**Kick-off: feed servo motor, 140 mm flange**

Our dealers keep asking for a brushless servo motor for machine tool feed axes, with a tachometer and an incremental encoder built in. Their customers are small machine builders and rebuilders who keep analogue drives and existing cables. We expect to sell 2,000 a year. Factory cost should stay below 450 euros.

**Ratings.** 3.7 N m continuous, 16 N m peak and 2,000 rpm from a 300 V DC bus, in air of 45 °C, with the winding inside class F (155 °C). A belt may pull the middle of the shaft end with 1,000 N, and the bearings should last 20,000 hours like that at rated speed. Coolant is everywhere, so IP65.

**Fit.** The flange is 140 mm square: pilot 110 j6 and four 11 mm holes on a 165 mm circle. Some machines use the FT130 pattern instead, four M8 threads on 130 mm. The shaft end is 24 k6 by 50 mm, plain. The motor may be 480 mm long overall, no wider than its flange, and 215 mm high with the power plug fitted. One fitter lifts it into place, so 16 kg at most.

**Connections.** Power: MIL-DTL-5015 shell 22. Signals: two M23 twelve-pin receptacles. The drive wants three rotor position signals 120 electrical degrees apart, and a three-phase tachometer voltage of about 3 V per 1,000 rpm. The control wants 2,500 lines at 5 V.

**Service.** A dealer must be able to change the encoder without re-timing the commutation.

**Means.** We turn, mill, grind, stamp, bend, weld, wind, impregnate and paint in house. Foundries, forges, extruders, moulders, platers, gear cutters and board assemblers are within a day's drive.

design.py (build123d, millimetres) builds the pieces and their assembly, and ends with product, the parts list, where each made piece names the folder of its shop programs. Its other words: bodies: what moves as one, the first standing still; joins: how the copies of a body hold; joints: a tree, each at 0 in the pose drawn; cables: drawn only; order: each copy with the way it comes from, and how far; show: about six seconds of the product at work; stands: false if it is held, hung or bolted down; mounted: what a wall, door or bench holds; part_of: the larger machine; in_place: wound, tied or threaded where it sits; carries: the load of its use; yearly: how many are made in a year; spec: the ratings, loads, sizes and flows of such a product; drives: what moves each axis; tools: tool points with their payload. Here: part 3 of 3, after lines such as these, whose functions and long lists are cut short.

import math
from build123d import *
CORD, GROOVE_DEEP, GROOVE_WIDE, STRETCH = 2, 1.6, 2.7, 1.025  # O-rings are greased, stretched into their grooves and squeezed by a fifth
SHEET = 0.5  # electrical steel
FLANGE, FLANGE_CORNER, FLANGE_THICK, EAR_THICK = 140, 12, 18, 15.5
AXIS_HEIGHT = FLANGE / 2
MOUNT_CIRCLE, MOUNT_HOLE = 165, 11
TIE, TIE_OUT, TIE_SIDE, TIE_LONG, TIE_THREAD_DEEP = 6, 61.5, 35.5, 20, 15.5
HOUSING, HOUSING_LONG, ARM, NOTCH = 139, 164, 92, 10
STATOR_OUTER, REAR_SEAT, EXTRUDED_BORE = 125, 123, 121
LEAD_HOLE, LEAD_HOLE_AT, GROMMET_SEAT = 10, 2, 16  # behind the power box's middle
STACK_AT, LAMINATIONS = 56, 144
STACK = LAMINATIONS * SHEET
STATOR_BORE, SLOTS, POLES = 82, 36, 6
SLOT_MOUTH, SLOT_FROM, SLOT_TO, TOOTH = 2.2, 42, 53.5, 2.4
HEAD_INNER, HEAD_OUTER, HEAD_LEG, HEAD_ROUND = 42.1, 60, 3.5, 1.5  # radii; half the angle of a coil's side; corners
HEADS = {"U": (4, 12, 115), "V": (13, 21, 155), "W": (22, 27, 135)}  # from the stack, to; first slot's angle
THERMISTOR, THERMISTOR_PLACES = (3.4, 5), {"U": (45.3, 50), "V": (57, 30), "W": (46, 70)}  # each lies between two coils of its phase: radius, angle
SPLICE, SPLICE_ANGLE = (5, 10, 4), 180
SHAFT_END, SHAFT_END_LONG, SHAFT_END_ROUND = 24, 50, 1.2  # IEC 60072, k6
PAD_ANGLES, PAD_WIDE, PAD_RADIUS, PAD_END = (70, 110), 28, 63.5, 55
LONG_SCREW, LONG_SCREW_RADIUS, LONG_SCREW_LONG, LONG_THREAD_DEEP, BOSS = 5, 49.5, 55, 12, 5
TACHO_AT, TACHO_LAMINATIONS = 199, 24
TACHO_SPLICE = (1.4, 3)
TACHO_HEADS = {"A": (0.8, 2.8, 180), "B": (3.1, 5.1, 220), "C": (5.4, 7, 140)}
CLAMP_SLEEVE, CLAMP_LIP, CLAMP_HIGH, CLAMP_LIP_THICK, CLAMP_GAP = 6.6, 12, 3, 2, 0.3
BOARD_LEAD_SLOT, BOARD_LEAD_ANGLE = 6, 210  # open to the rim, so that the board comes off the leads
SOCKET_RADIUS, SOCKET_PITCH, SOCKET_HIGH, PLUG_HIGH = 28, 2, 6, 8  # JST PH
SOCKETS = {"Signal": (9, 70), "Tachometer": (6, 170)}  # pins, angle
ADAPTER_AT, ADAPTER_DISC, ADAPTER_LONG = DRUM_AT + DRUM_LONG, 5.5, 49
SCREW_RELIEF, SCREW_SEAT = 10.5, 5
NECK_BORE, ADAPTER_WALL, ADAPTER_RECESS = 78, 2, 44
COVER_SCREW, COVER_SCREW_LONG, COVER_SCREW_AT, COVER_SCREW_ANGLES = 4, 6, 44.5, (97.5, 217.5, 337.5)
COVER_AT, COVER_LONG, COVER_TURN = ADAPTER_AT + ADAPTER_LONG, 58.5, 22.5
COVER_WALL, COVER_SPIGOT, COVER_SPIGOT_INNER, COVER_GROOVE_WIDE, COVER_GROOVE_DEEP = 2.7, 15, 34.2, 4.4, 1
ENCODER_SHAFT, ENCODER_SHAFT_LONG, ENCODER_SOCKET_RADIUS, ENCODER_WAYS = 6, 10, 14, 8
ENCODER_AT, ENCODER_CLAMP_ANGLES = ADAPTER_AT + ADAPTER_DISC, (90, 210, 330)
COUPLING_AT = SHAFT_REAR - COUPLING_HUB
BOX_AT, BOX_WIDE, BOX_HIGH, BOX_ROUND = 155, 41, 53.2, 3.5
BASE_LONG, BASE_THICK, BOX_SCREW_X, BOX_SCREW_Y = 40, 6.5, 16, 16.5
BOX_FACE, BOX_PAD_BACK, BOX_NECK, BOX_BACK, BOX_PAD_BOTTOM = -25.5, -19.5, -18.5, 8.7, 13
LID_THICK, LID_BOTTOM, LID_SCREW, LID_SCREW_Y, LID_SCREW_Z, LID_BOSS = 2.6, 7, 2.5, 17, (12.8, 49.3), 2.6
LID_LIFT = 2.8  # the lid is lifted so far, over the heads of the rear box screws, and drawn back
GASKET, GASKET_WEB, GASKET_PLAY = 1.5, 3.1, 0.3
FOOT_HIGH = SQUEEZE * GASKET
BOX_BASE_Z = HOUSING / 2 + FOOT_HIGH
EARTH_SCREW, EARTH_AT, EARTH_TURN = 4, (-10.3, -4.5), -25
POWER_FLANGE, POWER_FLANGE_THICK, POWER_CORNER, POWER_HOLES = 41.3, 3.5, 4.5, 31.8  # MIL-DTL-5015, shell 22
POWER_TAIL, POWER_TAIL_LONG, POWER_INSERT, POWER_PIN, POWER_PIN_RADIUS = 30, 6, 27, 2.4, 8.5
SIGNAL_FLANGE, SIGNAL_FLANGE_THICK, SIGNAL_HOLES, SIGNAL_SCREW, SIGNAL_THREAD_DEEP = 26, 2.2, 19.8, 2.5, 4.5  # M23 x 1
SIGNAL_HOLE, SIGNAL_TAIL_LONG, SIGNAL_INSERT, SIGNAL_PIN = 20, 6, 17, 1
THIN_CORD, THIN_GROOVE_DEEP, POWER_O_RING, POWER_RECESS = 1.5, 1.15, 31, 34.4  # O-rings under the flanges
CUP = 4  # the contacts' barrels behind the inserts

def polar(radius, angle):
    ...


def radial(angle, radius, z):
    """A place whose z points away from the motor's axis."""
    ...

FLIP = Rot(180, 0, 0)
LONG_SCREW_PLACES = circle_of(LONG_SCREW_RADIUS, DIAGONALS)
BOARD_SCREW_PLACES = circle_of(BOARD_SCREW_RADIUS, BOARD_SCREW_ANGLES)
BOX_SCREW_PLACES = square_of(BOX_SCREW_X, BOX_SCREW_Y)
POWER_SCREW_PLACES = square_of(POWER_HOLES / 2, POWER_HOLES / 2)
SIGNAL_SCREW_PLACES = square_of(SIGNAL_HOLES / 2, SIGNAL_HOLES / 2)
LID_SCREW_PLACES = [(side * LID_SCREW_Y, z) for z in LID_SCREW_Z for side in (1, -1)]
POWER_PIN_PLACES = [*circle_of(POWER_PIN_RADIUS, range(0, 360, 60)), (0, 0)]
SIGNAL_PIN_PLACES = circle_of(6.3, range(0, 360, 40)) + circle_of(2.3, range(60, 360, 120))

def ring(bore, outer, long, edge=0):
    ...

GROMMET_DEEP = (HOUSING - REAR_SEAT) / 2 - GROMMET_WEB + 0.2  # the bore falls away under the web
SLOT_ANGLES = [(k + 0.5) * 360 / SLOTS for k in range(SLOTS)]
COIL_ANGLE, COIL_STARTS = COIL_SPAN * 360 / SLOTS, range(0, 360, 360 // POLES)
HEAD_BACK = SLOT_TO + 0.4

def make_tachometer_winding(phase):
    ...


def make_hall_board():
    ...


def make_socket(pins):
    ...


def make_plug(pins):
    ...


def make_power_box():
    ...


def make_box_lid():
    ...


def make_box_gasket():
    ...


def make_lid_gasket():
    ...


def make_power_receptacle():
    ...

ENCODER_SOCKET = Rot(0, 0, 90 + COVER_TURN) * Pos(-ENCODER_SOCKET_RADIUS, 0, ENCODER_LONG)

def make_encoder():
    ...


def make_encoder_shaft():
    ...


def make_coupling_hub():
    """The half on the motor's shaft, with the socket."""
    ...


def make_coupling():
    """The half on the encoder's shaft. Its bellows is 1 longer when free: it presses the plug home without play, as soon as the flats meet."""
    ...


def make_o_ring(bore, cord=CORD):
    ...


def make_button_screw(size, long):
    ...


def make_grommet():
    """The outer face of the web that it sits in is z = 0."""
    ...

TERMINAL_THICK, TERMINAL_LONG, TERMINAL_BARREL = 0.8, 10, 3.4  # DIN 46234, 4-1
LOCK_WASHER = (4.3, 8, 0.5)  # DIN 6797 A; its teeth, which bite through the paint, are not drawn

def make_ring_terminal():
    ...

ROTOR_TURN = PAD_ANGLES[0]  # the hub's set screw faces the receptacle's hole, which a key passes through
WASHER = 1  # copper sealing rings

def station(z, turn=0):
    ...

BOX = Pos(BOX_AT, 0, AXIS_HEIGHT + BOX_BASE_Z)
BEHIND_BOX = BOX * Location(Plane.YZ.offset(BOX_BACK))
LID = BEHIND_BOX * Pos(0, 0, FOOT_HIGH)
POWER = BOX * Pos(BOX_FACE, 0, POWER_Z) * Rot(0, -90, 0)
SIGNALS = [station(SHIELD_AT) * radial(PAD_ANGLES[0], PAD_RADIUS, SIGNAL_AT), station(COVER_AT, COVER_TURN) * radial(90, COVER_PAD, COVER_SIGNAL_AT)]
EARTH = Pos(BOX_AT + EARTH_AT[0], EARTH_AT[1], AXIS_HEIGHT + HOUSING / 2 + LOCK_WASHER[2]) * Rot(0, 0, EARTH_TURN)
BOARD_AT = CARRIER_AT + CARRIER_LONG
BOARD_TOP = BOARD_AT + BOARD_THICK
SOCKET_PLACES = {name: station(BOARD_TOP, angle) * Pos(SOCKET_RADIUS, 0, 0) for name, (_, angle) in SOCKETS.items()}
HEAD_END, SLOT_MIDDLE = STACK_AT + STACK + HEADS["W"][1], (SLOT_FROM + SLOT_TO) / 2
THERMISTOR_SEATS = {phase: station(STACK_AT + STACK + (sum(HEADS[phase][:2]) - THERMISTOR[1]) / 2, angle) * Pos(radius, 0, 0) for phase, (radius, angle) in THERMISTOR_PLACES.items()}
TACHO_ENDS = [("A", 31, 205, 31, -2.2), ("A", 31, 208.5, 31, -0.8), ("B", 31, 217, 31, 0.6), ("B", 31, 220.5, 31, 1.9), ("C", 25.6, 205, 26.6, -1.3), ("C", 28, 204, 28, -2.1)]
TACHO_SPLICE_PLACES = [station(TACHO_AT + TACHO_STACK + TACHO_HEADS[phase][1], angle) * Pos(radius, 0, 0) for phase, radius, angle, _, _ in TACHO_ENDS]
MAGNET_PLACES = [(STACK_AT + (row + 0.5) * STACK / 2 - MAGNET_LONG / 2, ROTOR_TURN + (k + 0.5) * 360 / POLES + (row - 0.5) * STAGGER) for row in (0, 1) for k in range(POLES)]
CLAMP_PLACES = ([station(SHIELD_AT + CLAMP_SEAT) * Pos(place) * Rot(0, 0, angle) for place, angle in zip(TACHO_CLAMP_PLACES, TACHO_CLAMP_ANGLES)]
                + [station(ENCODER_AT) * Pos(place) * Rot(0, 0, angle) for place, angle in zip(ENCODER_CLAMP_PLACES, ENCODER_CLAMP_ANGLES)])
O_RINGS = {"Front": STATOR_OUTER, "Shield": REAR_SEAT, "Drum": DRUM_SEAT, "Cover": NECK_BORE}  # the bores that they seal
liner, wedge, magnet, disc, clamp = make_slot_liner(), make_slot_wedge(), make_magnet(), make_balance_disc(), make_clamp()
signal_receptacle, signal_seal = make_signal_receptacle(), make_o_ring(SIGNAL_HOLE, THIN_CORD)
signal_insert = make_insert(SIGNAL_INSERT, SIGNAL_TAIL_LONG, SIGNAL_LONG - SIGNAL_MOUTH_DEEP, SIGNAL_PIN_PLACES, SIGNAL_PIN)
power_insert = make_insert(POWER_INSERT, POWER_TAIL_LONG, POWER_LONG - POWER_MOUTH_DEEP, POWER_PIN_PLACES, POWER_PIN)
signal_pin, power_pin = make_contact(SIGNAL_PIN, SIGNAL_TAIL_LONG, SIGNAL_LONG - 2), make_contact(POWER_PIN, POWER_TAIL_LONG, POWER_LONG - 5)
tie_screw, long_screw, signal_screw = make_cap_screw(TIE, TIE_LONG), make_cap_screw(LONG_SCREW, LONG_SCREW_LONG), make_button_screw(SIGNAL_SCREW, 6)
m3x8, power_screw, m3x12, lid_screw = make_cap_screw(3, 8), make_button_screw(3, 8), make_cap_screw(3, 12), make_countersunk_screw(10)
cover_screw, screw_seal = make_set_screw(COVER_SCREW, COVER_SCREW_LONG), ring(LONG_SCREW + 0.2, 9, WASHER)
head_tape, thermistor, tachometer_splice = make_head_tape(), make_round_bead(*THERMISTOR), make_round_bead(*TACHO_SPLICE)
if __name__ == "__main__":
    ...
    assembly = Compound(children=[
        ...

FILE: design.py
        station(TACHO_AT, TACHO_HEADS["B"][2]) * make_tachometer_winding("B"),  # Tachometer winding B-1
        station(TACHO_AT, TACHO_HEADS["C"][2]) * make_tachometer_winding("C"),  # Tachometer winding C-1
        *[place * tachometer_splice for place in TACHO_SPLICE_PLACES],  # Tachometer splice
        *[place * clamp for place in CLAMP_PLACES],  # Synchro clamp
        *[place * Pos(0, 0, CLAMP_HIGH + CLAMP_LIP_THICK) * m3x12 for place in CLAMP_PLACES],  # Clamp screw
        station(BOARD_AT) * make_hall_board(),  # Hall board-1
        *[station(BOARD_TOP) * Pos(place) * m3x8 for place in BOARD_SCREW_PLACES],  # Board screw
        SOCKET_PLACES["Signal"] * make_socket(SOCKETS["Signal"][0]),  # Signal socket-1
        SOCKET_PLACES["Signal"] * make_plug(SOCKETS["Signal"][0]),  # Signal plug-1
        SOCKET_PLACES["Tachometer"] * make_socket(SOCKETS["Tachometer"][0]),  # Tachometer socket-1
        SOCKET_PLACES["Tachometer"] * make_plug(SOCKETS["Tachometer"][0]),  # Tachometer plug-1
        station(COUPLING_AT) * make_coupling_hub(),  # Coupling hub-1
        station(COUPLING_AT) * make_coupling(),  # Coupling-1
        station(ENCODER_AT) * make_encoder(),  # Encoder-1
        station(ENCODER_AT) * make_encoder_shaft(),  # Encoder shaft-1
        station(ENCODER_AT) * ENCODER_SOCKET * make_plug(ENCODER_WAYS),  # Encoder plug-1
        *[station(ADAPTER_AT + SCREW_SEAT) * Pos(place) * screw_seal for place in LONG_SCREW_PLACES],  # Screw sealing ring
        *[station(ADAPTER_AT + SCREW_SEAT + WASHER) * Pos(place) * long_screw for place in LONG_SCREW_PLACES],  # Adapter screw
        *[station(ADAPTER_AT) * radial(angle, NECK_BORE / 2 - COVER_GROOVE_DEEP + COVER_SCREW_LONG, COVER_SCREW_AT) * cover_screw for angle in COVER_SCREW_ANGLES],  # Cover set screw
        *[place * signal_receptacle for place in SIGNALS],  # Signal receptacle
        *[place * signal_insert for place in SIGNALS],  # Signal insert
        *[place * Pos(pin) * signal_pin for place in SIGNALS for pin in SIGNAL_PIN_PLACES],  # Signal pin
        *[place * Pos(0, 0, THIN_GROOVE_DEEP / 2) * signal_seal for place in SIGNALS],  # Receptacle O-ring
        *[place * Pos(*hole, SIGNAL_FLANGE_THICK) * signal_screw for place in SIGNALS for hole in SIGNAL_SCREW_PLACES],  # Signal receptacle screw
        Pos(BOX_AT + LEAD_HOLE_AT, 0, AXIS_HEIGHT + HOUSING / 2 - GROMMET_DEEP) * make_grommet(),  # Grommet-1
        EARTH * FLIP * ring(*LOCK_WASHER),  # Earth washer-1
        EARTH * make_ring_terminal(),  # Earth terminal-1
        EARTH * Pos(0, 0, TERMINAL_THICK) * make_button_screw(EARTH_SCREW, 8),  # Earth screw-1
        BOX * Pos(0, 0, -FOOT_HIGH) * make_box_gasket(),  # Box gasket-1
        BOX * make_power_box(),  # Power box-1
        *[BOX * Pos(*place, BASE_THICK) * m3x12 for place in BOX_SCREW_PLACES],  # Box screw
        BEHIND_BOX * make_lid_gasket(),  # Lid gasket-1
        LID * make_box_lid(),  # Box lid-1
        *[LID * Pos(*place, LID_THICK - 0.04) * lid_screw for place in LID_SCREW_PLACES],  # Lid screw
        POWER * Pos(0, 0, -THIN_GROOVE_DEEP / 2) * make_o_ring(POWER_O_RING, THIN_CORD),  # Power O-ring-1
        POWER * make_power_receptacle(),  # Power receptacle-1
        POWER * power_insert,  # Power insert-1
        *[POWER * Pos(pin) * power_pin for pin in POWER_PIN_PLACES],  # Power pin
        *[POWER * Pos(*hole, POWER_FLANGE_THICK) * power_screw for hole in POWER_SCREW_PLACES],  # Power receptacle screw
    ])


# ---------------------------------------------------------------- wiring
def lead(d, finish, *points):
    """Each point is (place, position, direction), the last two as that place has them."""
    return {"d": d, "finish": finish, "through": [["frame", list((place * Pos(at)).position), list((place * Pos(way)).position - place.position)] for place, at, way in points]}


def round_the_axis(radius, angle, z, way):
    """A point of a lead inside the motor; way is (outward, round, rearward)."""
    return station(z, angle), (radius, 0, 0), way


def power_cup(pin):
    return POWER, (*POWER_PIN_PLACES[pin], -POWER_TAIL_LONG - CUP), (0, 0, 1)


def signal_cup(receptacle, pin):
    return SIGNALS[receptacle], (*SIGNAL_PIN_PLACES[pin], -SIGNAL_TAIL_LONG - CUP), (0, 0, 1)


LOOP_RADIUS, LOOP_START, LOOP_END = 11.5, 100, 22  # the service loop: where it begins, and how far behind the receptacle's flange it ends


def into_the_box(x, y, pin):
    """Through the grommet and round a service loop, which is long enough for the contact to be drawn out at the lid."""
    turn, behind = LOOP_START + 285 - 60 * pin, LEAD_HOLE_AT + x - BOX_FACE
    count = math.ceil(turn / 90)
    loop = [(POWER * Rot(0, 0, LOOP_START - turn * k / count), (LOOP_RADIUS + y, 0, (behind - LOOP_END) * k / count - behind), (0, -1, 0.4 * k / count)) for k in range(count + 1)]
    return [*[(BOX, (LEAD_HOLE_AT + x, y, z), (0, 0, 1)) for z in (REAR_SEAT / 2 - BOX_BASE_Z - 1, 10)], *loop, power_cup(pin)]


def plug_way(name, pin, way):
    return SOCKET_PLACES[name], (0.5, (pin - (SOCKETS[name][0] - 1) / 2) * SOCKET_PITCH, PLUG_HIGH), (0, 0, way)


REARWARD, FORWARD = (0, 0, 1), (0, 0, -1)
BEHIND_SLOTS, BEHIND_HEADS, INSIDE_HEADS = (HEAD_BACK + HEAD_OUTER) / 2, HEAD_END + 6, HEAD_INNER - 0.5
HEAD_TOP = {phase: STACK_AT + STACK + high for phase, (_, high, _) in HEADS.items()}


def coil_end(phase, coil, along):
    """Where a lead is brazed to the first or the last coil of a phase, so many degrees along its head."""
    return round_the_axis(SLOT_MIDDLE if phase == "W" else BEHIND_SLOTS, HEADS[phase][2] + COIL_STARTS[coil] + along, HEAD_TOP[phase], REARWARD)


FIRST, LAST = 0, -1
PHASE_LEADS = [
    lead(1.8, "black plastic", coil_end("U", LAST, 35), round_the_axis(SLOT_TO + 1.4, 90, HEAD_END - 1.5, REARWARD), *into_the_box(2.2, 0.6, 5)),
    lead(1.8, "red plastic", coil_end("V", LAST, 30), round_the_axis(SLOT_TO + 1.3, 118, HEAD_END + 1.4, (-0.2, -1, 0)), *into_the_box(-1.6, -1.7, 4)),
    lead(1.8, "blue plastic", coil_end("W", FIRST, 5), round_the_axis(SLOT_MIDDLE + 1, 131, BEHIND_HEADS + 0.5, (0.1, -1, 0)),
         round_the_axis(SLOT_TO - 1, 103, HEAD_END + 4, (0.1, -1, -0.15)), *into_the_box(0.9, -2.2, 3))]
SPLICE_MOUTH = station(HEAD_END + SPLICE[2] / 2, SPLICE_ANGLE), (SLOT_MIDDLE, -SPLICE[1] / 2, 0), (0, 1, 0)
STAR_LEADS = [  # in glass sleeving
    lead(1.4, "yellow plastic", coil_end("U", FIRST, 35), round_the_axis(BEHIND_SLOTS, 150, HEAD_END - 2, REARWARD), round_the_axis(BEHIND_SLOTS - 3.5, 158, HEAD_END + 4, (-0.6, 1, 0)), SPLICE_MOUTH),
    lead(1.4, "yellow plastic", coil_end("V", FIRST, 3), round_the_axis(BEHIND_SLOTS - 3, 162.5, HEAD_END + 2, (-1, 0.8, 0.3)), SPLICE_MOUTH),
    lead(1.4, "yellow plastic", coil_end("W", LAST, 45), round_the_axis(SLOT_MIDDLE - 3, 127, HEAD_END + 6, (-0.2, 1, 0)), round_the_axis(SLOT_MIDDLE - 3, 155, HEAD_END + 3, (0, 1, -0.1)), SPLICE_MOUTH)]


def bead_end(phase, side, way=1):
    return THERMISTOR_SEATS[phase], (0.6 * side, 0, THERMISTOR[1]), (0, 0, way)


def past_the_heads(side, way):
    """From U's thermistor, laced to the inside of W's head."""
    return [round_the_axis(INSIDE_HEADS, THERMISTOR_PLACES["U"][1] + side, z, (0, 0, way)) for z in (HEAD_TOP["V"], HEAD_END + 1)][::way]


THERMISTOR_LEADS = [  # the three are in series
    lead(0.8, "white plastic", bead_end("V", 1), round_the_axis(BEHIND_SLOTS, 38, HEAD_END + 1.5, (0, 1, 0)), round_the_axis(SLOT_TO + 2.5, 74, HEAD_END + 1.2, (0, 1, 0)), *into_the_box(-0.8, 2.3, 2)),
    lead(0.8, "white plastic", bead_end("V", -1), round_the_axis(BEHIND_SLOTS - 1, 30.5, HEAD_END, REARWARD), round_the_axis(SLOT_MIDDLE + 1, 40, BEHIND_HEADS + 1, (-0.7, 1, 0)), *past_the_heads(-1, -1), bead_end("U", -1, -1)),
    lead(0.8, "white plastic", bead_end("U", 1), *past_the_heads(1, 1), round_the_axis(INSIDE_HEADS + 2, 60.5, BEHIND_HEADS + 1, (0.2, 1, 0)), bead_end("W", -1, -1)),
    lead(0.8, "white plastic", bead_end("W", 1), round_the_axis(SLOT_MIDDLE + 3, 77, HEAD_END + 4.5, (0.8, 1, 0)), *into_the_box(0.6, 2.6, 1))]
EARTH_LEAD = lead(1.8, "green plastic", (EARTH, (TERMINAL_LONG, 0, TERMINAL_BARREL / 2), (1, 0, 0)), (BOX, (4.2, -10.3, 7), (0, 0, 1)), (BOX, (5, -14, 33), (0, 0, 1)),
                  (BOX, (5.8, -3, 47), (0, 1, 0)), (BOX, (5.8, 6, 38), (0, 0, -1)), (BOX, (-2, 1.5, 31), (-1, -0.3, 0.2)), power_cup(6))

TACHO_LEADS = [  # stranded, AWG 28, soldered to the fine wire in the splices
    lead(0.8, "white plastic", (splice, (0, 0, TACHO_SPLICE[1]), REARWARD), (station(BOARD_TOP, BOARD_LEAD_ANGLE), (out, aside, 0), REARWARD),
         round_the_axis(SOCKET_RADIUS + 3 - pin, BOARD_LEAD_ANGLE - 20 + pin, BOARD_TOP + PLUG_HIGH + 8 - pin / 2, (0, -1, 0.3)), plug_way("Tachometer", pin, -1))
    for pin, (splice, (_, _, _, out, aside)) in enumerate(zip(TACHO_SPLICE_PLACES, TACHO_ENDS))]
SIGNAL_WIRING = (7, 6, 8, 5, 0, 4, 1, 3, 2)  # the receptacle's pin for each way of the plug
SIGNAL_LEADS = [
    lead(1, f"{colour} plastic", plug_way("Signal", way, 1), (SOCKET_PLACES["Signal"], (16.5, (way - 4) * 1.6, PLUG_HIGH), FORWARD),
         (SIGNALS[0], (SIGNAL_PIN_PLACES[pin][0] - 6, SIGNAL_PIN_PLACES[pin][1], SOCKET_RADIUS + 17 - PAD_RADIUS), (1, 0, 0)), signal_cup(0, pin))
    for way, (pin, colour) in enumerate(zip(SIGNAL_WIRING, ("red", "black", "yellow", "violet", "blue", "white", "grey", "brown", "orange")))]
ENCODER_WIRING = (7, 6, 5, 0, 4, 1, 3, 2)
# from the plug: two folds of slack, so that the cover comes off far enough for fingers to reach it
ENCODER_FOLDS = ((0.5, PLUG_HIGH, REARWARD), (7, 15, (1, 0, 0)), (26, 15, (1, 0, 0)), (32, 21, REARWARD), (26, 27, (-1, 0, 0)), (4, 27, (-1, 0, 0)), (-5, 36, REARWARD))
ENCODER_LEADS = [
    lead(1, f"{colour} plastic", *[(station(ENCODER_AT) * ENCODER_SOCKET, (x, (way - (ENCODER_WAYS - 1) / 2) * SOCKET_PITCH, z), heading) for x, z, heading in ENCODER_FOLDS], signal_cup(1, pin))
    for way, (pin, colour) in enumerate(zip(ENCODER_WIRING, ("red", "black", "brown", "violet", "grey", "pink", "white", "blue")))]


# ---------------------------------------------------------------- the product
def copies(name, count, first=1):
    return [f"{name}-{k}" for k in range(first, first + count)]


def made(folder, material, finish):
    return {"folder": folder, "material": material, "finish": finish}


def bought(name, material, finish, grams, **more):
    return {"bought": name, "material": material, "finish": finish, "grams": grams, **more}


def put(names, way, travel, **more):
    return {"put": [names] if isinstance(names, str) else names, "from": list(way), "travel": travel, **more}


def outward(angle):
    return [0, *polar(1, angle)]


def normal(place):
    return list((place * Pos(0, 0, 1)).position - place.position)


def stacked(names, way, travel):
    return [put(name, way, travel) for name in names]


def pack(sheets):
    """Stacked on a jig to length, pressed, and welded along the grooves in the rim."""
    return [{"put": sheets[:1]}, *stacked(sheets[1:], REAR, 2 * SHEET)]


def signal_steps(k):
    """A signal receptacle with its insert, pins, O-ring and screws."""
    way, pins = normal(SIGNALS[k - 1]), len(SIGNAL_PIN_PLACES)
    return [{"group": f"signal receptacle {k}", "steps": [{"put": [f"Signal receptacle-{k}", f"Signal insert-{k}", *copies("Signal pin", pins, pins * (k - 1) + 1)]},
                                                          put(f"Receptacle O-ring-{k}", [-v for v in way], 15)]},
            put(f"@signal receptacle {k}", way, 25), put(copies("Signal receptacle screw", 4, 4 * k - 3), way, 30)]


FRONT, REAR, UP = (-1, 0, 0), (1, 0, 0), (0, 0, 1)
STATOR_STACK, ROTOR_STACK, TACHO_SHEETS = copies("Stator lamination", LAMINATIONS), copies("Rotor lamination", LAMINATIONS), copies("Tachometer lamination", TACHO_LAMINATIONS)
LINERS, WEDGES, MAGNETS = copies("Slot liner", SLOTS), copies("Slot wedge", SLOTS), copies("Magnet", 2 * POLES)
WINDINGS, TACHO_WINDINGS = [f"Winding {phase}-1" for phase in HEADS], [f"Tachometer winding {phase}-1" for phase in TACHO_HEADS]
PHASE_IN_SLOT = [next(f"Winding {phase}-1" for phase, (_, _, first) in HEADS.items() if (angle - first) % (360 / POLES) in (0, COIL_ANGLE)) for angle in SLOT_ANGLES]
TAPES = {"Winding U-1": copies("Head tape", 2 * POLES), "Winding V-1": copies("Head tape", 2 * POLES, 2 * POLES + 1)}
THERMISTORS, TACHO_SPLICES, POWER_PINS = copies("Thermistor", len(HEADS)), copies("Tachometer splice", len(TACHO_ENDS)), copies("Power pin", len(POWER_PIN_PLACES))
BOX_SCREWS = dict(zip(copies("Box screw", 4), BOX_SCREW_PLACES))
BLACK, LAMINATION_STEEL = "#1c1a18 paint", "electrical steel M400-50A"
POWER_UNIT, SIGNAL_UNIT = "flange receptacle MIL-DTL-5015 shell 22, 7 ways for crimp contacts, 500 V, 23 A", "flange receptacle M23, 12 pins, 60 V, 7 A"
ENCODER_UNIT = "optical incremental encoder, synchro flange 58, shaft 6, 2500 lines, 5 V 0.6 W"
FRONT_BEARING_UNIT = "deep groove ball bearing 6206-2RS, 30 x 62 x 16"
RATED, PEAK, RPM, SHAFT_LOAD = 3.7, 16, 2000, 1000

product = {
    "name": "Brushless servo motor 140 with tachometer and encoder",
    "yearly": 2000,
    "pieces": {
        "Front flange": made("front_flange", "aluminium A356", "aluminium"),  # its rim is painted with the housing
        "Housing": made("housing", "aluminium 6063-T6", BLACK),
        "Rear shield": made("rear_shield", "aluminium A356", BLACK),
        "Feedback housing": made("feedback_housing", "aluminium A356", BLACK),
        "Encoder adapter": made("encoder_adapter", "aluminium A356", BLACK),
        "Encoder cover": made("encoder_cover", "aluminium A380", BLACK),
        "Power box": made("power_box", "aluminium A380", BLACK),
        "Box lid": made("box_lid", "aluminium A380", BLACK),
        "Box gasket": made("box_gasket", "rubber NBR", "black rubber"),
        "Lid gasket": made("lid_gasket", "rubber NBR", "black rubber"),
        "Rating plate": made("rating_plate", "PET", "#b4b0ac plastic"),
        "Stator lamination": made("stator_lamination", LAMINATION_STEEL, "steel"),
        "Slot liner": made("slot_liner", "PET", "#e8dfc0 plastic"),
        "Slot wedge": made("slot_wedge", "PET", "#e8dfc0 plastic"),  # DMD, class F, too
        "Shaft": made("shaft", "steel C45", "bright steel"),
        "Rotor lamination": made("rotor_lamination", LAMINATION_STEEL, "steel"),
        "Balance disc": made("balance_disc", "brass C360", "brass"),
        "Tachometer hub": made("tachometer_hub", "free-cutting steel 11SMnPb30", "zinc steel"),
        "Screen disc": made("screen_disc", "steel DC01", "zinc steel"),
        "Tachometer carrier": made("tachometer_carrier", "aluminium 6061-T6", "aluminium"),
        "Tachometer lamination": made("tachometer_lamination", LAMINATION_STEEL, "steel"),
        "Hall board": made("hall_board", "FR4", "green plastic"),
        # windings, head tapes and bandage are bought as wire and tape, and wound in the shop
        **{f"Winding {phase}": bought("enamelled copper wire 0.8, class F, 300 turns", "copper", "copper", grams) for phase, grams in zip(HEADS, (380, 415, 420))},
        **{f"Tachometer winding {phase}": bought("enamelled copper wire 0.14, class F, 150 turns", "copper", "copper", grams) for phase, grams in zip(TACHO_HEADS, (6, 7, 6))},
        "Head tape": bought("glass cloth insulating tape 0.13, class F, half lapped", "glass fibre", "#e8dfc0 plastic", 0.7),
        "Thermistor": bought("PTC thermistor bead, one of a triplet DIN 44082, 145 C", "ceramic", "white plastic", 0.3),
        "Tachometer splice": bought("solder splice in shrink sleeve, 0.1 mm2", "copper", "yellow plastic", 0.03),
        "Star point splice": bought("sleeved crimp splice 2.5 mm2", "copper", "yellow plastic", 1),
        "Magnet": bought("hard ferrite arc magnet 80 x 64 x 35.5, 52 degrees, 0.41 T, 350 kA/m", "ferrite", "dark grey", 45),
        "Bandage": bought("resin-impregnated glass banding tape", "glass fibre and epoxy", "#d8c890 plastic", 17),
        "Tachometer magnet": bought("ferrite ring magnet 40 x 30 x 10, 0.24 T, six poles round the rim, magnetised to the flat in its bore", "ferrite", "dark grey", 27),
        "Position magnet": bought("ferrite ring magnet 40 x 24 x 4, 0.39 T, six poles on the face, magnetised to the flat in its bore", "ferrite", "dark grey", 16),
        "Key": bought("parallel key DIN6885 A 10 x 8 x 90, steel C45", "steel C45", "bright steel", 55),
        "Front bearing inner ring": bought(FRONT_BEARING_UNIT, "bearing steel 100Cr6", "bright steel", 60),
        "Front bearing outer ring": bought(FRONT_BEARING_UNIT, "bearing steel 100Cr6", "bright steel", 140),
        "Rear bearing inner ring": {"bought": "BEARING 6205"},  # with two seals, like the front one
        "Rear bearing outer ring": {"bought": "BEARING 6205"},
        "Bore circlip": bought("bore circlip DIN 472 62 x 2, groove 65 x 2.15", "spring steel", "blackened spring steel", 12),
        "Shaft circlip": bought("shaft circlip DIN 471 30 x 1.5, groove 28.6 x 1.6", "spring steel", "blackened spring steel", 3.2),
        "Wave spring": bought("wave spring washer for bearing 6205, 51.6 x 43.5 x 0.6, 100 N", "spring steel", "bright steel", 2.9, flexible=True),
        "Shaft seal": bought("rotary shaft seal 30 x 52 x 7, type A, FKM", "rubber FKM", "#5e2418 rubber", 19),
        **{f"{name} O-ring": {"bought": f"ORING {(bore - 2 * GROOVE_DEEP) / STRETCH:.0f}x{CORD}"} for name, bore in O_RINGS.items()},  # drawn as stretched
        "Receptacle O-ring": {"bought": f"ORING {SIGNAL_HOLE}x{THIN_CORD}"},
        "Power O-ring": {"bought": f"ORING {POWER_O_RING}x{THIN_CORD}"},
        "Grommet": bought("rubber grommet for a 10 mm hole, 10 x 7, 1.5 mm panel", "silicone", "black rubber", 0.68, flexible=True),
        "Synchro clamp": bought("synchro flange clamp for M3", "steel", "zinc steel", 2),
        **{f"{name} {part}": bought(f"JST PH {kind}, {pins} ways, 2 A", "PA6", "white plastic", 0.5) for name, (pins, _) in SOCKETS.items() for part, kind in (("socket", "header"), ("plug", "crimp housing"))},
        "Encoder plug": bought(f"JST PH crimp housing, {ENCODER_WAYS} ways, 2 A", "PA6", "white plastic", 0.5),
        "Coupling": bought("plug-in bellows coupling 25 x 30, bellows half with clamp hub, bore 6", "aluminium and stainless steel", "aluminium", 18),
        "Coupling hub": bought("plug-in bellows coupling 25 x 30, female half with clamp hub, bore 10", "aluminium", "aluminium", 12),
        "Encoder": bought(ENCODER_UNIT, "aluminium", "aluminium", 250),
        "Encoder shaft": bought(ENCODER_UNIT, "stainless steel", "bright steel", 5.5),
        "Screw sealing ring": bought("flat sealing ring DIN 7603 5 x 9 x 1, copper, for M5", "copper, annealed", "copper", 0.4),
        "Power receptacle": bought(POWER_UNIT, "aluminium", "nickel", 22),
        "Power insert": bought(POWER_UNIT, "PBT", "#3a2c1c plastic", 9),
        # the sleeve lies inside the barrel; each thermistor lead, 0.14 mm2, is crimped together with a filler wire of 0.75 mm2
        "Power pin": bought("crimp pin contact, size 12, rear release, 23 A, with reducing sleeve for 0.5 to 1.3 mm2", "brass", "silver", 1.3),
        "Signal receptacle": bought(SIGNAL_UNIT, "brass", "nickel", 30),
        "Signal insert": bought(SIGNAL_UNIT, "PBT", "#5a3410 plastic", 5),
        "Signal pin": bought(SIGNAL_UNIT, "brass", "gold", 0.2),
        "Earth terminal": bought("bare crimp ring terminal DIN 46234 4-1", "copper, tinned", "tin", 0.6),
        "Earth washer": bought("toothed lock washer DIN 6797 A 4.3", "spring steel", "zinc steel", 0.15),
        # every screw but the earth screw goes in with thread locker; the seats of the box's and lid's screws are kept bare, and earth them
        "Housing screw": {"bought": f"ISO4762 M{TIE}x{TIE_LONG}", "finish": "blackened steel"},
        "Adapter screw": {"bought": f"ISO4762 M{LONG_SCREW}x{LONG_SCREW_LONG}", "finish": "blackened steel"},
        "Box screw": {"bought": "ISO4762 M3x12", "finish": "blackened steel"},
        "Lid screw": {"bought": f"ISO10642 M{LID_SCREW}x10", "finish": "blackened steel"},
        "Power receptacle screw": {"bought": "ISO7380 M3x8", "finish": "blackened steel"},
        "Signal receptacle screw": {"bought": "ISO7380 M2.5x6", "finish": "blackened steel"},
        "Cover set screw": {"bought": f"ISO4026 M{COVER_SCREW}x{COVER_SCREW_LONG}", "finish": "blackened steel"},
        "Hub set screw": {"bought": "ISO4026 M4x8"},
        "Clamp screw": {"bought": "ISO4762 M3x12"},
        "Board screw": {"bought": "ISO4762 M3x8"},
        "Earth screw": {"bought": "ISO7380 M4x8"},  # low enough for the box to be turned round over it
    },
    "bodies": {
        "frame": ["Front flange-1"],
        "rotor": ["Shaft-1", "Key-1", *ROTOR_STACK, *copies("Balance disc", 2), *MAGNETS, "Bandage-1", "Front bearing inner ring-1", "Rear bearing inner ring-1", "Shaft circlip-1",
                  "Tachometer hub-1", "Hub set screw-1", "Tachometer magnet-1", "Screen disc-1", "Position magnet-1", "Coupling hub-1", "Coupling-1", "Encoder shaft-1"]},
    "joins": [
        *[[sheet, following, "weld"] for sheets in (STATOR_STACK, ROTOR_STACK, TACHO_SHEETS) for sheet, following in zip(sheets, sheets[1:])],  # laser seams along each pack
        *[[sheet, "Housing-1", "press"] for sheet in STATOR_STACK],  # shrunk in
        *[[piece, phase, "glue"] for pieces in (LINERS, WEDGES) for piece, phase in zip(pieces, PHASE_IN_SLOT)],  # impregnating varnish
        *[[liner, STATOR_STACK[0], "glue"] for liner in LINERS],  # the varnish bonds them to every sheet
        *[[wedge, liner, "glue"] for wedge, liner in zip(WEDGES, LINERS)], *[[tape, phase, "glue"] for phase, tapes in TAPES.items() for tape in tapes],
        *[[bead, phase, "glue"] for bead, phase in zip(THERMISTORS, WINDINGS)], ["Star point splice-1", "Winding W-1", "glue"],  # laced on with cord, then varnished
        *[[piece, "Shaft-1", "press"] for piece in ("Key-1", *ROTOR_STACK, *copies("Balance disc", 2), "Front bearing inner ring-1", "Rear bearing inner ring-1")],
        *[[magnet, ROTOR_STACK[LAMINATIONS * (1 if k < POLES else 3) // 4], "glue"] for k, magnet in enumerate(MAGNETS)],  # epoxy, to every sheet under the magnet
        *[["Bandage-1", magnet, "glue"] for magnet in MAGNETS],
        ["Shaft seal-1", "Front flange-1", "press"], ["Bore circlip-1", "Front flange-1", "snap"], ["Shaft circlip-1", "Shaft-1", "snap"],
        ["Grommet-1", "Housing-1", "press"],  # folded and pushed into its hole, where its lips hold it
        ["Tachometer magnet-1", "Tachometer hub-1", "glue"], ["Position magnet-1", "Tachometer hub-1", "glue"],
        *[[sheet, "Tachometer carrier-1", "glue"] for sheet in TACHO_SHEETS],
        *[[phase, TACHO_SHEETS[0], "glue"] for phase in TACHO_WINDINGS],  # varnish, to every sheet
        *[[splice, f"Tachometer winding {phase}-1", "glue"] for splice, (phase, *_) in zip(TACHO_SPLICES, TACHO_ENDS)],
        *[[f"{name} socket-1", "Hall board-1", "solder"] for name in SOCKETS],
        # the plugs are held by their contacts and friction latches, and pull out by hand
        *[[f"{name} plug-1", f"{name} socket-1", "press"] for name in SOCKETS], ["Encoder plug-1", "Encoder-1", "press"],
        *[[pin, f"Signal insert-{k // len(SIGNAL_PIN_PLACES) + 1}", "press"] for k, pin in enumerate(copies("Signal pin", 2 * len(SIGNAL_PIN_PLACES)))],
        *[[pin, "Power insert-1", "press"] for pin in POWER_PINS],  # a clip in the insert holds each, and a release tool frees it
        ["Power insert-1", "Power receptacle-1", "press"], *[[f"Signal insert-{k}", f"Signal receptacle-{k}", "press"] for k in (1, 2)],
        *[[clamp, "Tachometer carrier-1" if k < 3 else "Encoder-1", "clamp"] for k, clamp in enumerate(copies("Synchro clamp", 6))],
        ["Coupling hub-1", "Shaft-1", "clamp"], ["Coupling-1", "Encoder shaft-1", "clamp"], ["Coupling-1", "Coupling hub-1", "press"],  # the bellows presses the taper home
        ["Rating plate-1", "Housing-1", "glue"]],
    "joints": [{"name": "shaft", "type": "hinge", "on": "frame", "moves": "rotor", "at": [0, 0, AXIS_HEIGHT], "axis": [1, 0, 0]}],
    # 24 slots x 50 turns x 0.3 T x 71 mm at 41 mm give 1.05 N m an ampere cold, and 220 V between phases at 2000 rpm; with the magnets at 105 C, 0.87
    # rated torque and 0.15 N m of drag then take 4.4 A: 175 W in the hot 9 ohm and 10 W in the iron, which housing and machine flange take away
    # the winding stays near 135 C in air of 45 C; the peak takes 18.6 A hot
    "drives": [{"joint": "shaft", "by": ["Winding U-1", "Magnet-1"], "rated": RATED, "peak": PEAK, "speed": RPM * 6, "brake": False}],
    "tools": [{"on": "Shaft-1", "at": [-SHAFT_END_LONG / 2, 0, AXIS_HEIGHT], "payload_kg": 0}],
    # The drive stands in the machine's cabinet, and holds the stop circuit. Rails:
    #   motor: drive's output from its 300 V bus, 4.4 A hot, 20 A peak; power receptacle, three leads of 1 mm2 to the windings, whose ends meet in the splice
    #   earth: power receptacle's middle pin to the ring terminal on the housing
    #   thermistors, one in each phase, in series: drive's sensor input, 2.5 V, 1 mA; two leads from the power receptacle
    #   Hall board: drive, 15 V, 60 mA; middle receptacle, nine leads: supply, ground, three Hall signals, three tachometer phases and their star point
    #   tachometer: 6 slots x 150 turns x 0.16 T x 10 mm at 20.5 mm give 3 V for each 1000 rpm; six leads from its splices to the board
    #   encoder: machine control, 5 V, 120 mA; rear receptacle, eight leads to its plug: supply, ground, two tracks and index with their inverses
    "cables": [*PHASE_LEADS, *STAR_LEADS, *THERMISTOR_LEADS, EARTH_LEAD, *TACHO_LEADS, *SIGNAL_LEADS, *ENCODER_LEADS],
    "order": [
        {"group": "stator", "steps": [
            *pack(STATOR_STACK), put(LINERS, REAR, 85), put(WEDGES, REAR, 85),
            # the coils are wound on formers, and drawn in through the slot mouths together with their wedges
            *[step for phase, bead in zip(WINDINGS, THERMISTORS) for step in (*[{"put": [name], "in_place": "wound"} for name in (phase, *TAPES.get(phase, []))], put(bead, REAR, 10))],
            put("Star point splice-1", REAR, 10)]},
        # a mandrel holds the stator with its leads toward the hole, and leads it into the hot housing up to the shoulder; timing takes up what angle is left
        {"put": ["Housing-1"]}, put("@stator", FRONT, 145), put("Grommet-1", UP, 10),
        {"group": "rotor pack", "steps": pack(ROTOR_STACK)},
        {"group": "rotor", "steps": [
            {"put": ["Shaft-1"]}, put("Key-1", outward(ROTOR_TURN), 15), put("Balance disc-1", REAR, 210), put("@rotor pack", REAR, 205), put("Balance disc-2", REAR, 135),
            *[put(magnet, outward(angle), 15) for magnet, (_, angle) in zip(MAGNETS, MAGNET_PLACES)], {"put": ["Bandage-1"], "in_place": "wound"},
            put(["Rear bearing inner ring-1", "Rear bearing outer ring-1"], REAR, 95)]},
        {"group": "front end", "steps": [
            {"put": ["Front flange-1"]}, put("Front O-ring-1", REAR, 25), put(["Front bearing inner ring-1", "Front bearing outer ring-1"], REAR, 30), put("Bore circlip-1", REAR, 15),
            put("@rotor", REAR, 95), put("Shaft circlip-1", FRONT, 70), put("Shaft seal-1", FRONT, 70)]},
        put("@front end", FRONT, 245), put(copies("Housing screw", 8), FRONT, 40),
        {"group": "rear shield", "steps": [{"put": ["Rear shield-1"]}, put("Shield O-ring-1", FRONT, 25), put("Wave spring-1", FRONT, 25)]},
        put("@rear shield", REAR, 100), put(copies("Housing screw", 8, 9), REAR, 80),
        {"group": "tachometer rotor", "steps": [
            {"put": ["Tachometer hub-1"]}, put("Tachometer magnet-1", FRONT, 20), put("Screen disc-1", REAR, 10), put("Position magnet-1", REAR, 10)]},
        put("@tachometer rotor", REAR, 65), put("Hub set screw-1", outward(ROTOR_TURN), 65),
        {"group": "tachometer stack", "steps": [*pack(TACHO_SHEETS), *[{"put": [phase], "in_place": "wound"} for phase in TACHO_WINDINGS], put(TACHO_SPLICES, REAR, 10)]},
        {"group": "tachometer stator", "steps": [{"put": ["Tachometer carrier-1"]}, put("@tachometer stack", REAR, 40)]},
        put("@tachometer stator", REAR, 75), put(copies("Synchro clamp", 3), REAR, 60), put(copies("Clamp screw", 3), REAR, 70),
        {"group": "board", "steps": [{"put": ["Hall board-1"]}, put([f"{name} socket-1" for name in SOCKETS], REAR, 10)]},
        put("@board", REAR, 40), put(copies("Board screw", 3), REAR, 35), put([f"{name} plug-1" for name in SOCKETS], REAR, 25),
        # timing: direct current from U to V holds the rotor, the carrier is turned until the first latch switches, and its clamps are tightened past the board's rim
        # each latch stands 10 degrees from its tachometer phase's slots, and so switches that phase 30 electrical degrees from its zero
        *signal_steps(1), put("Coupling hub-1", REAR, 15),  # both halves are clamped in the open, flush with their shafts' ends
        {"group": "feedback housing", "steps": [{"put": ["Feedback housing-1"]}, put("Drum O-ring-1", FRONT, 10)]},
        put("@feedback housing", REAR, 25),
        {"group": "encoder with coupling", "steps": [{"put": ["Encoder-1", "Encoder shaft-1"]}, put("Coupling-1", FRONT, 15)]},
        {"group": "encoder", "steps": [
            {"put": ["Encoder adapter-1"]}, put("Drum O-ring-2", FRONT, 10), put("@encoder with coupling", REAR, 85),
            *[{"put": [clamp], "path": [[0, *polar(2.5, angle)], [50, 0, 0]]} for clamp, angle in zip(copies("Synchro clamp", 3, 4), ENCODER_CLAMP_ANGLES)],
            put(copies("Clamp screw", 3, 4), REAR, 60)]},
        # the spigot centres the adapter before the coupling's halves meet; one turn of the shaft lets the plug drop in
        put("@encoder", REAR, 35), put(copies("Screw sealing ring", 4), REAR, 50), put(copies("Adapter screw", 4), REAR, 105),
        put("Encoder plug-1", REAR, 15),
        {"group": "cover", "steps": [{"put": ["Encoder cover-1"]}, put("Cover O-ring-1", FRONT, 10), *signal_steps(2)]},
        put("@cover", REAR, 20), *[put(name, outward(angle), 12) for name, angle in zip(copies("Cover set screw", 3), COVER_SCREW_ANGLES)],
        put("Earth washer-1", UP, 10), put("Earth terminal-1", UP, 10), put("Earth screw-1", UP, 15), put("Box gasket-1", UP, 10), put("Power box-1", UP, 15),
        # the front pair, under the scoops, is turned with a ball-ended key
        *[{"put": [name], "path": [[0, 0, 12.1], [0, math.copysign(15, y), 0]]} for name, (x, y) in BOX_SCREWS.items() if x < 0],
        put([name for name, (x, _) in BOX_SCREWS.items() if x > 0], UP, 65),
        put("Power O-ring-1", FRONT, 10), put(["Power receptacle-1", "Power insert-1"], FRONT, 20),
        put(copies("Power receptacle screw", 4), FRONT, 35), put(POWER_PINS, REAR, 55),  # crimped to their leads beforehand, and pushed in through the open back
        {"group": "lid", "steps": [{"put": ["Box lid-1"]}, put("Lid gasket-1", FRONT, 10)]},
        {"put": ["@lid"], "path": [[GASKET_PLAY, 0, 0], [0, 0, LID_LIFT], [15, 0, 0]]}, put(copies("Lid screw", 4), REAR, 15), put("Rating plate-1", UP, 5)],
    "show": [{"move": {"shaft": 1080}, "seconds": 2.5}, {"move": {"shaft": -360}, "seconds": 2.5}, {"move": {"shaft": 0}, "seconds": 1}],
    "carries": [{"on": ["Shaft-1"], "newtons": SHAFT_LOAD}],
    "stands": False, "mounted": ["Front flange-1"], "part_of": "feed axis of a machine tool",
    "spec": {"size": [SHAFT_END_LONG + COVER_AT + COVER_LONG, FLANGE, 195], "grams": 13000, "volts": 300, "watts": 775, "ip": 65,
             "mates": [["Front flange-1", f"PCD {MOUNT_CIRCLE}"]],
             "loads": [{"on": "Shaft-1", "newtons": SHAFT_LOAD, "way": [0, 0, -1], "at": [-SHAFT_END_LONG / 2, 0, AXIS_HEIGHT]}, {"joint": "shaft", "newton_metres": PEAK}]},
}
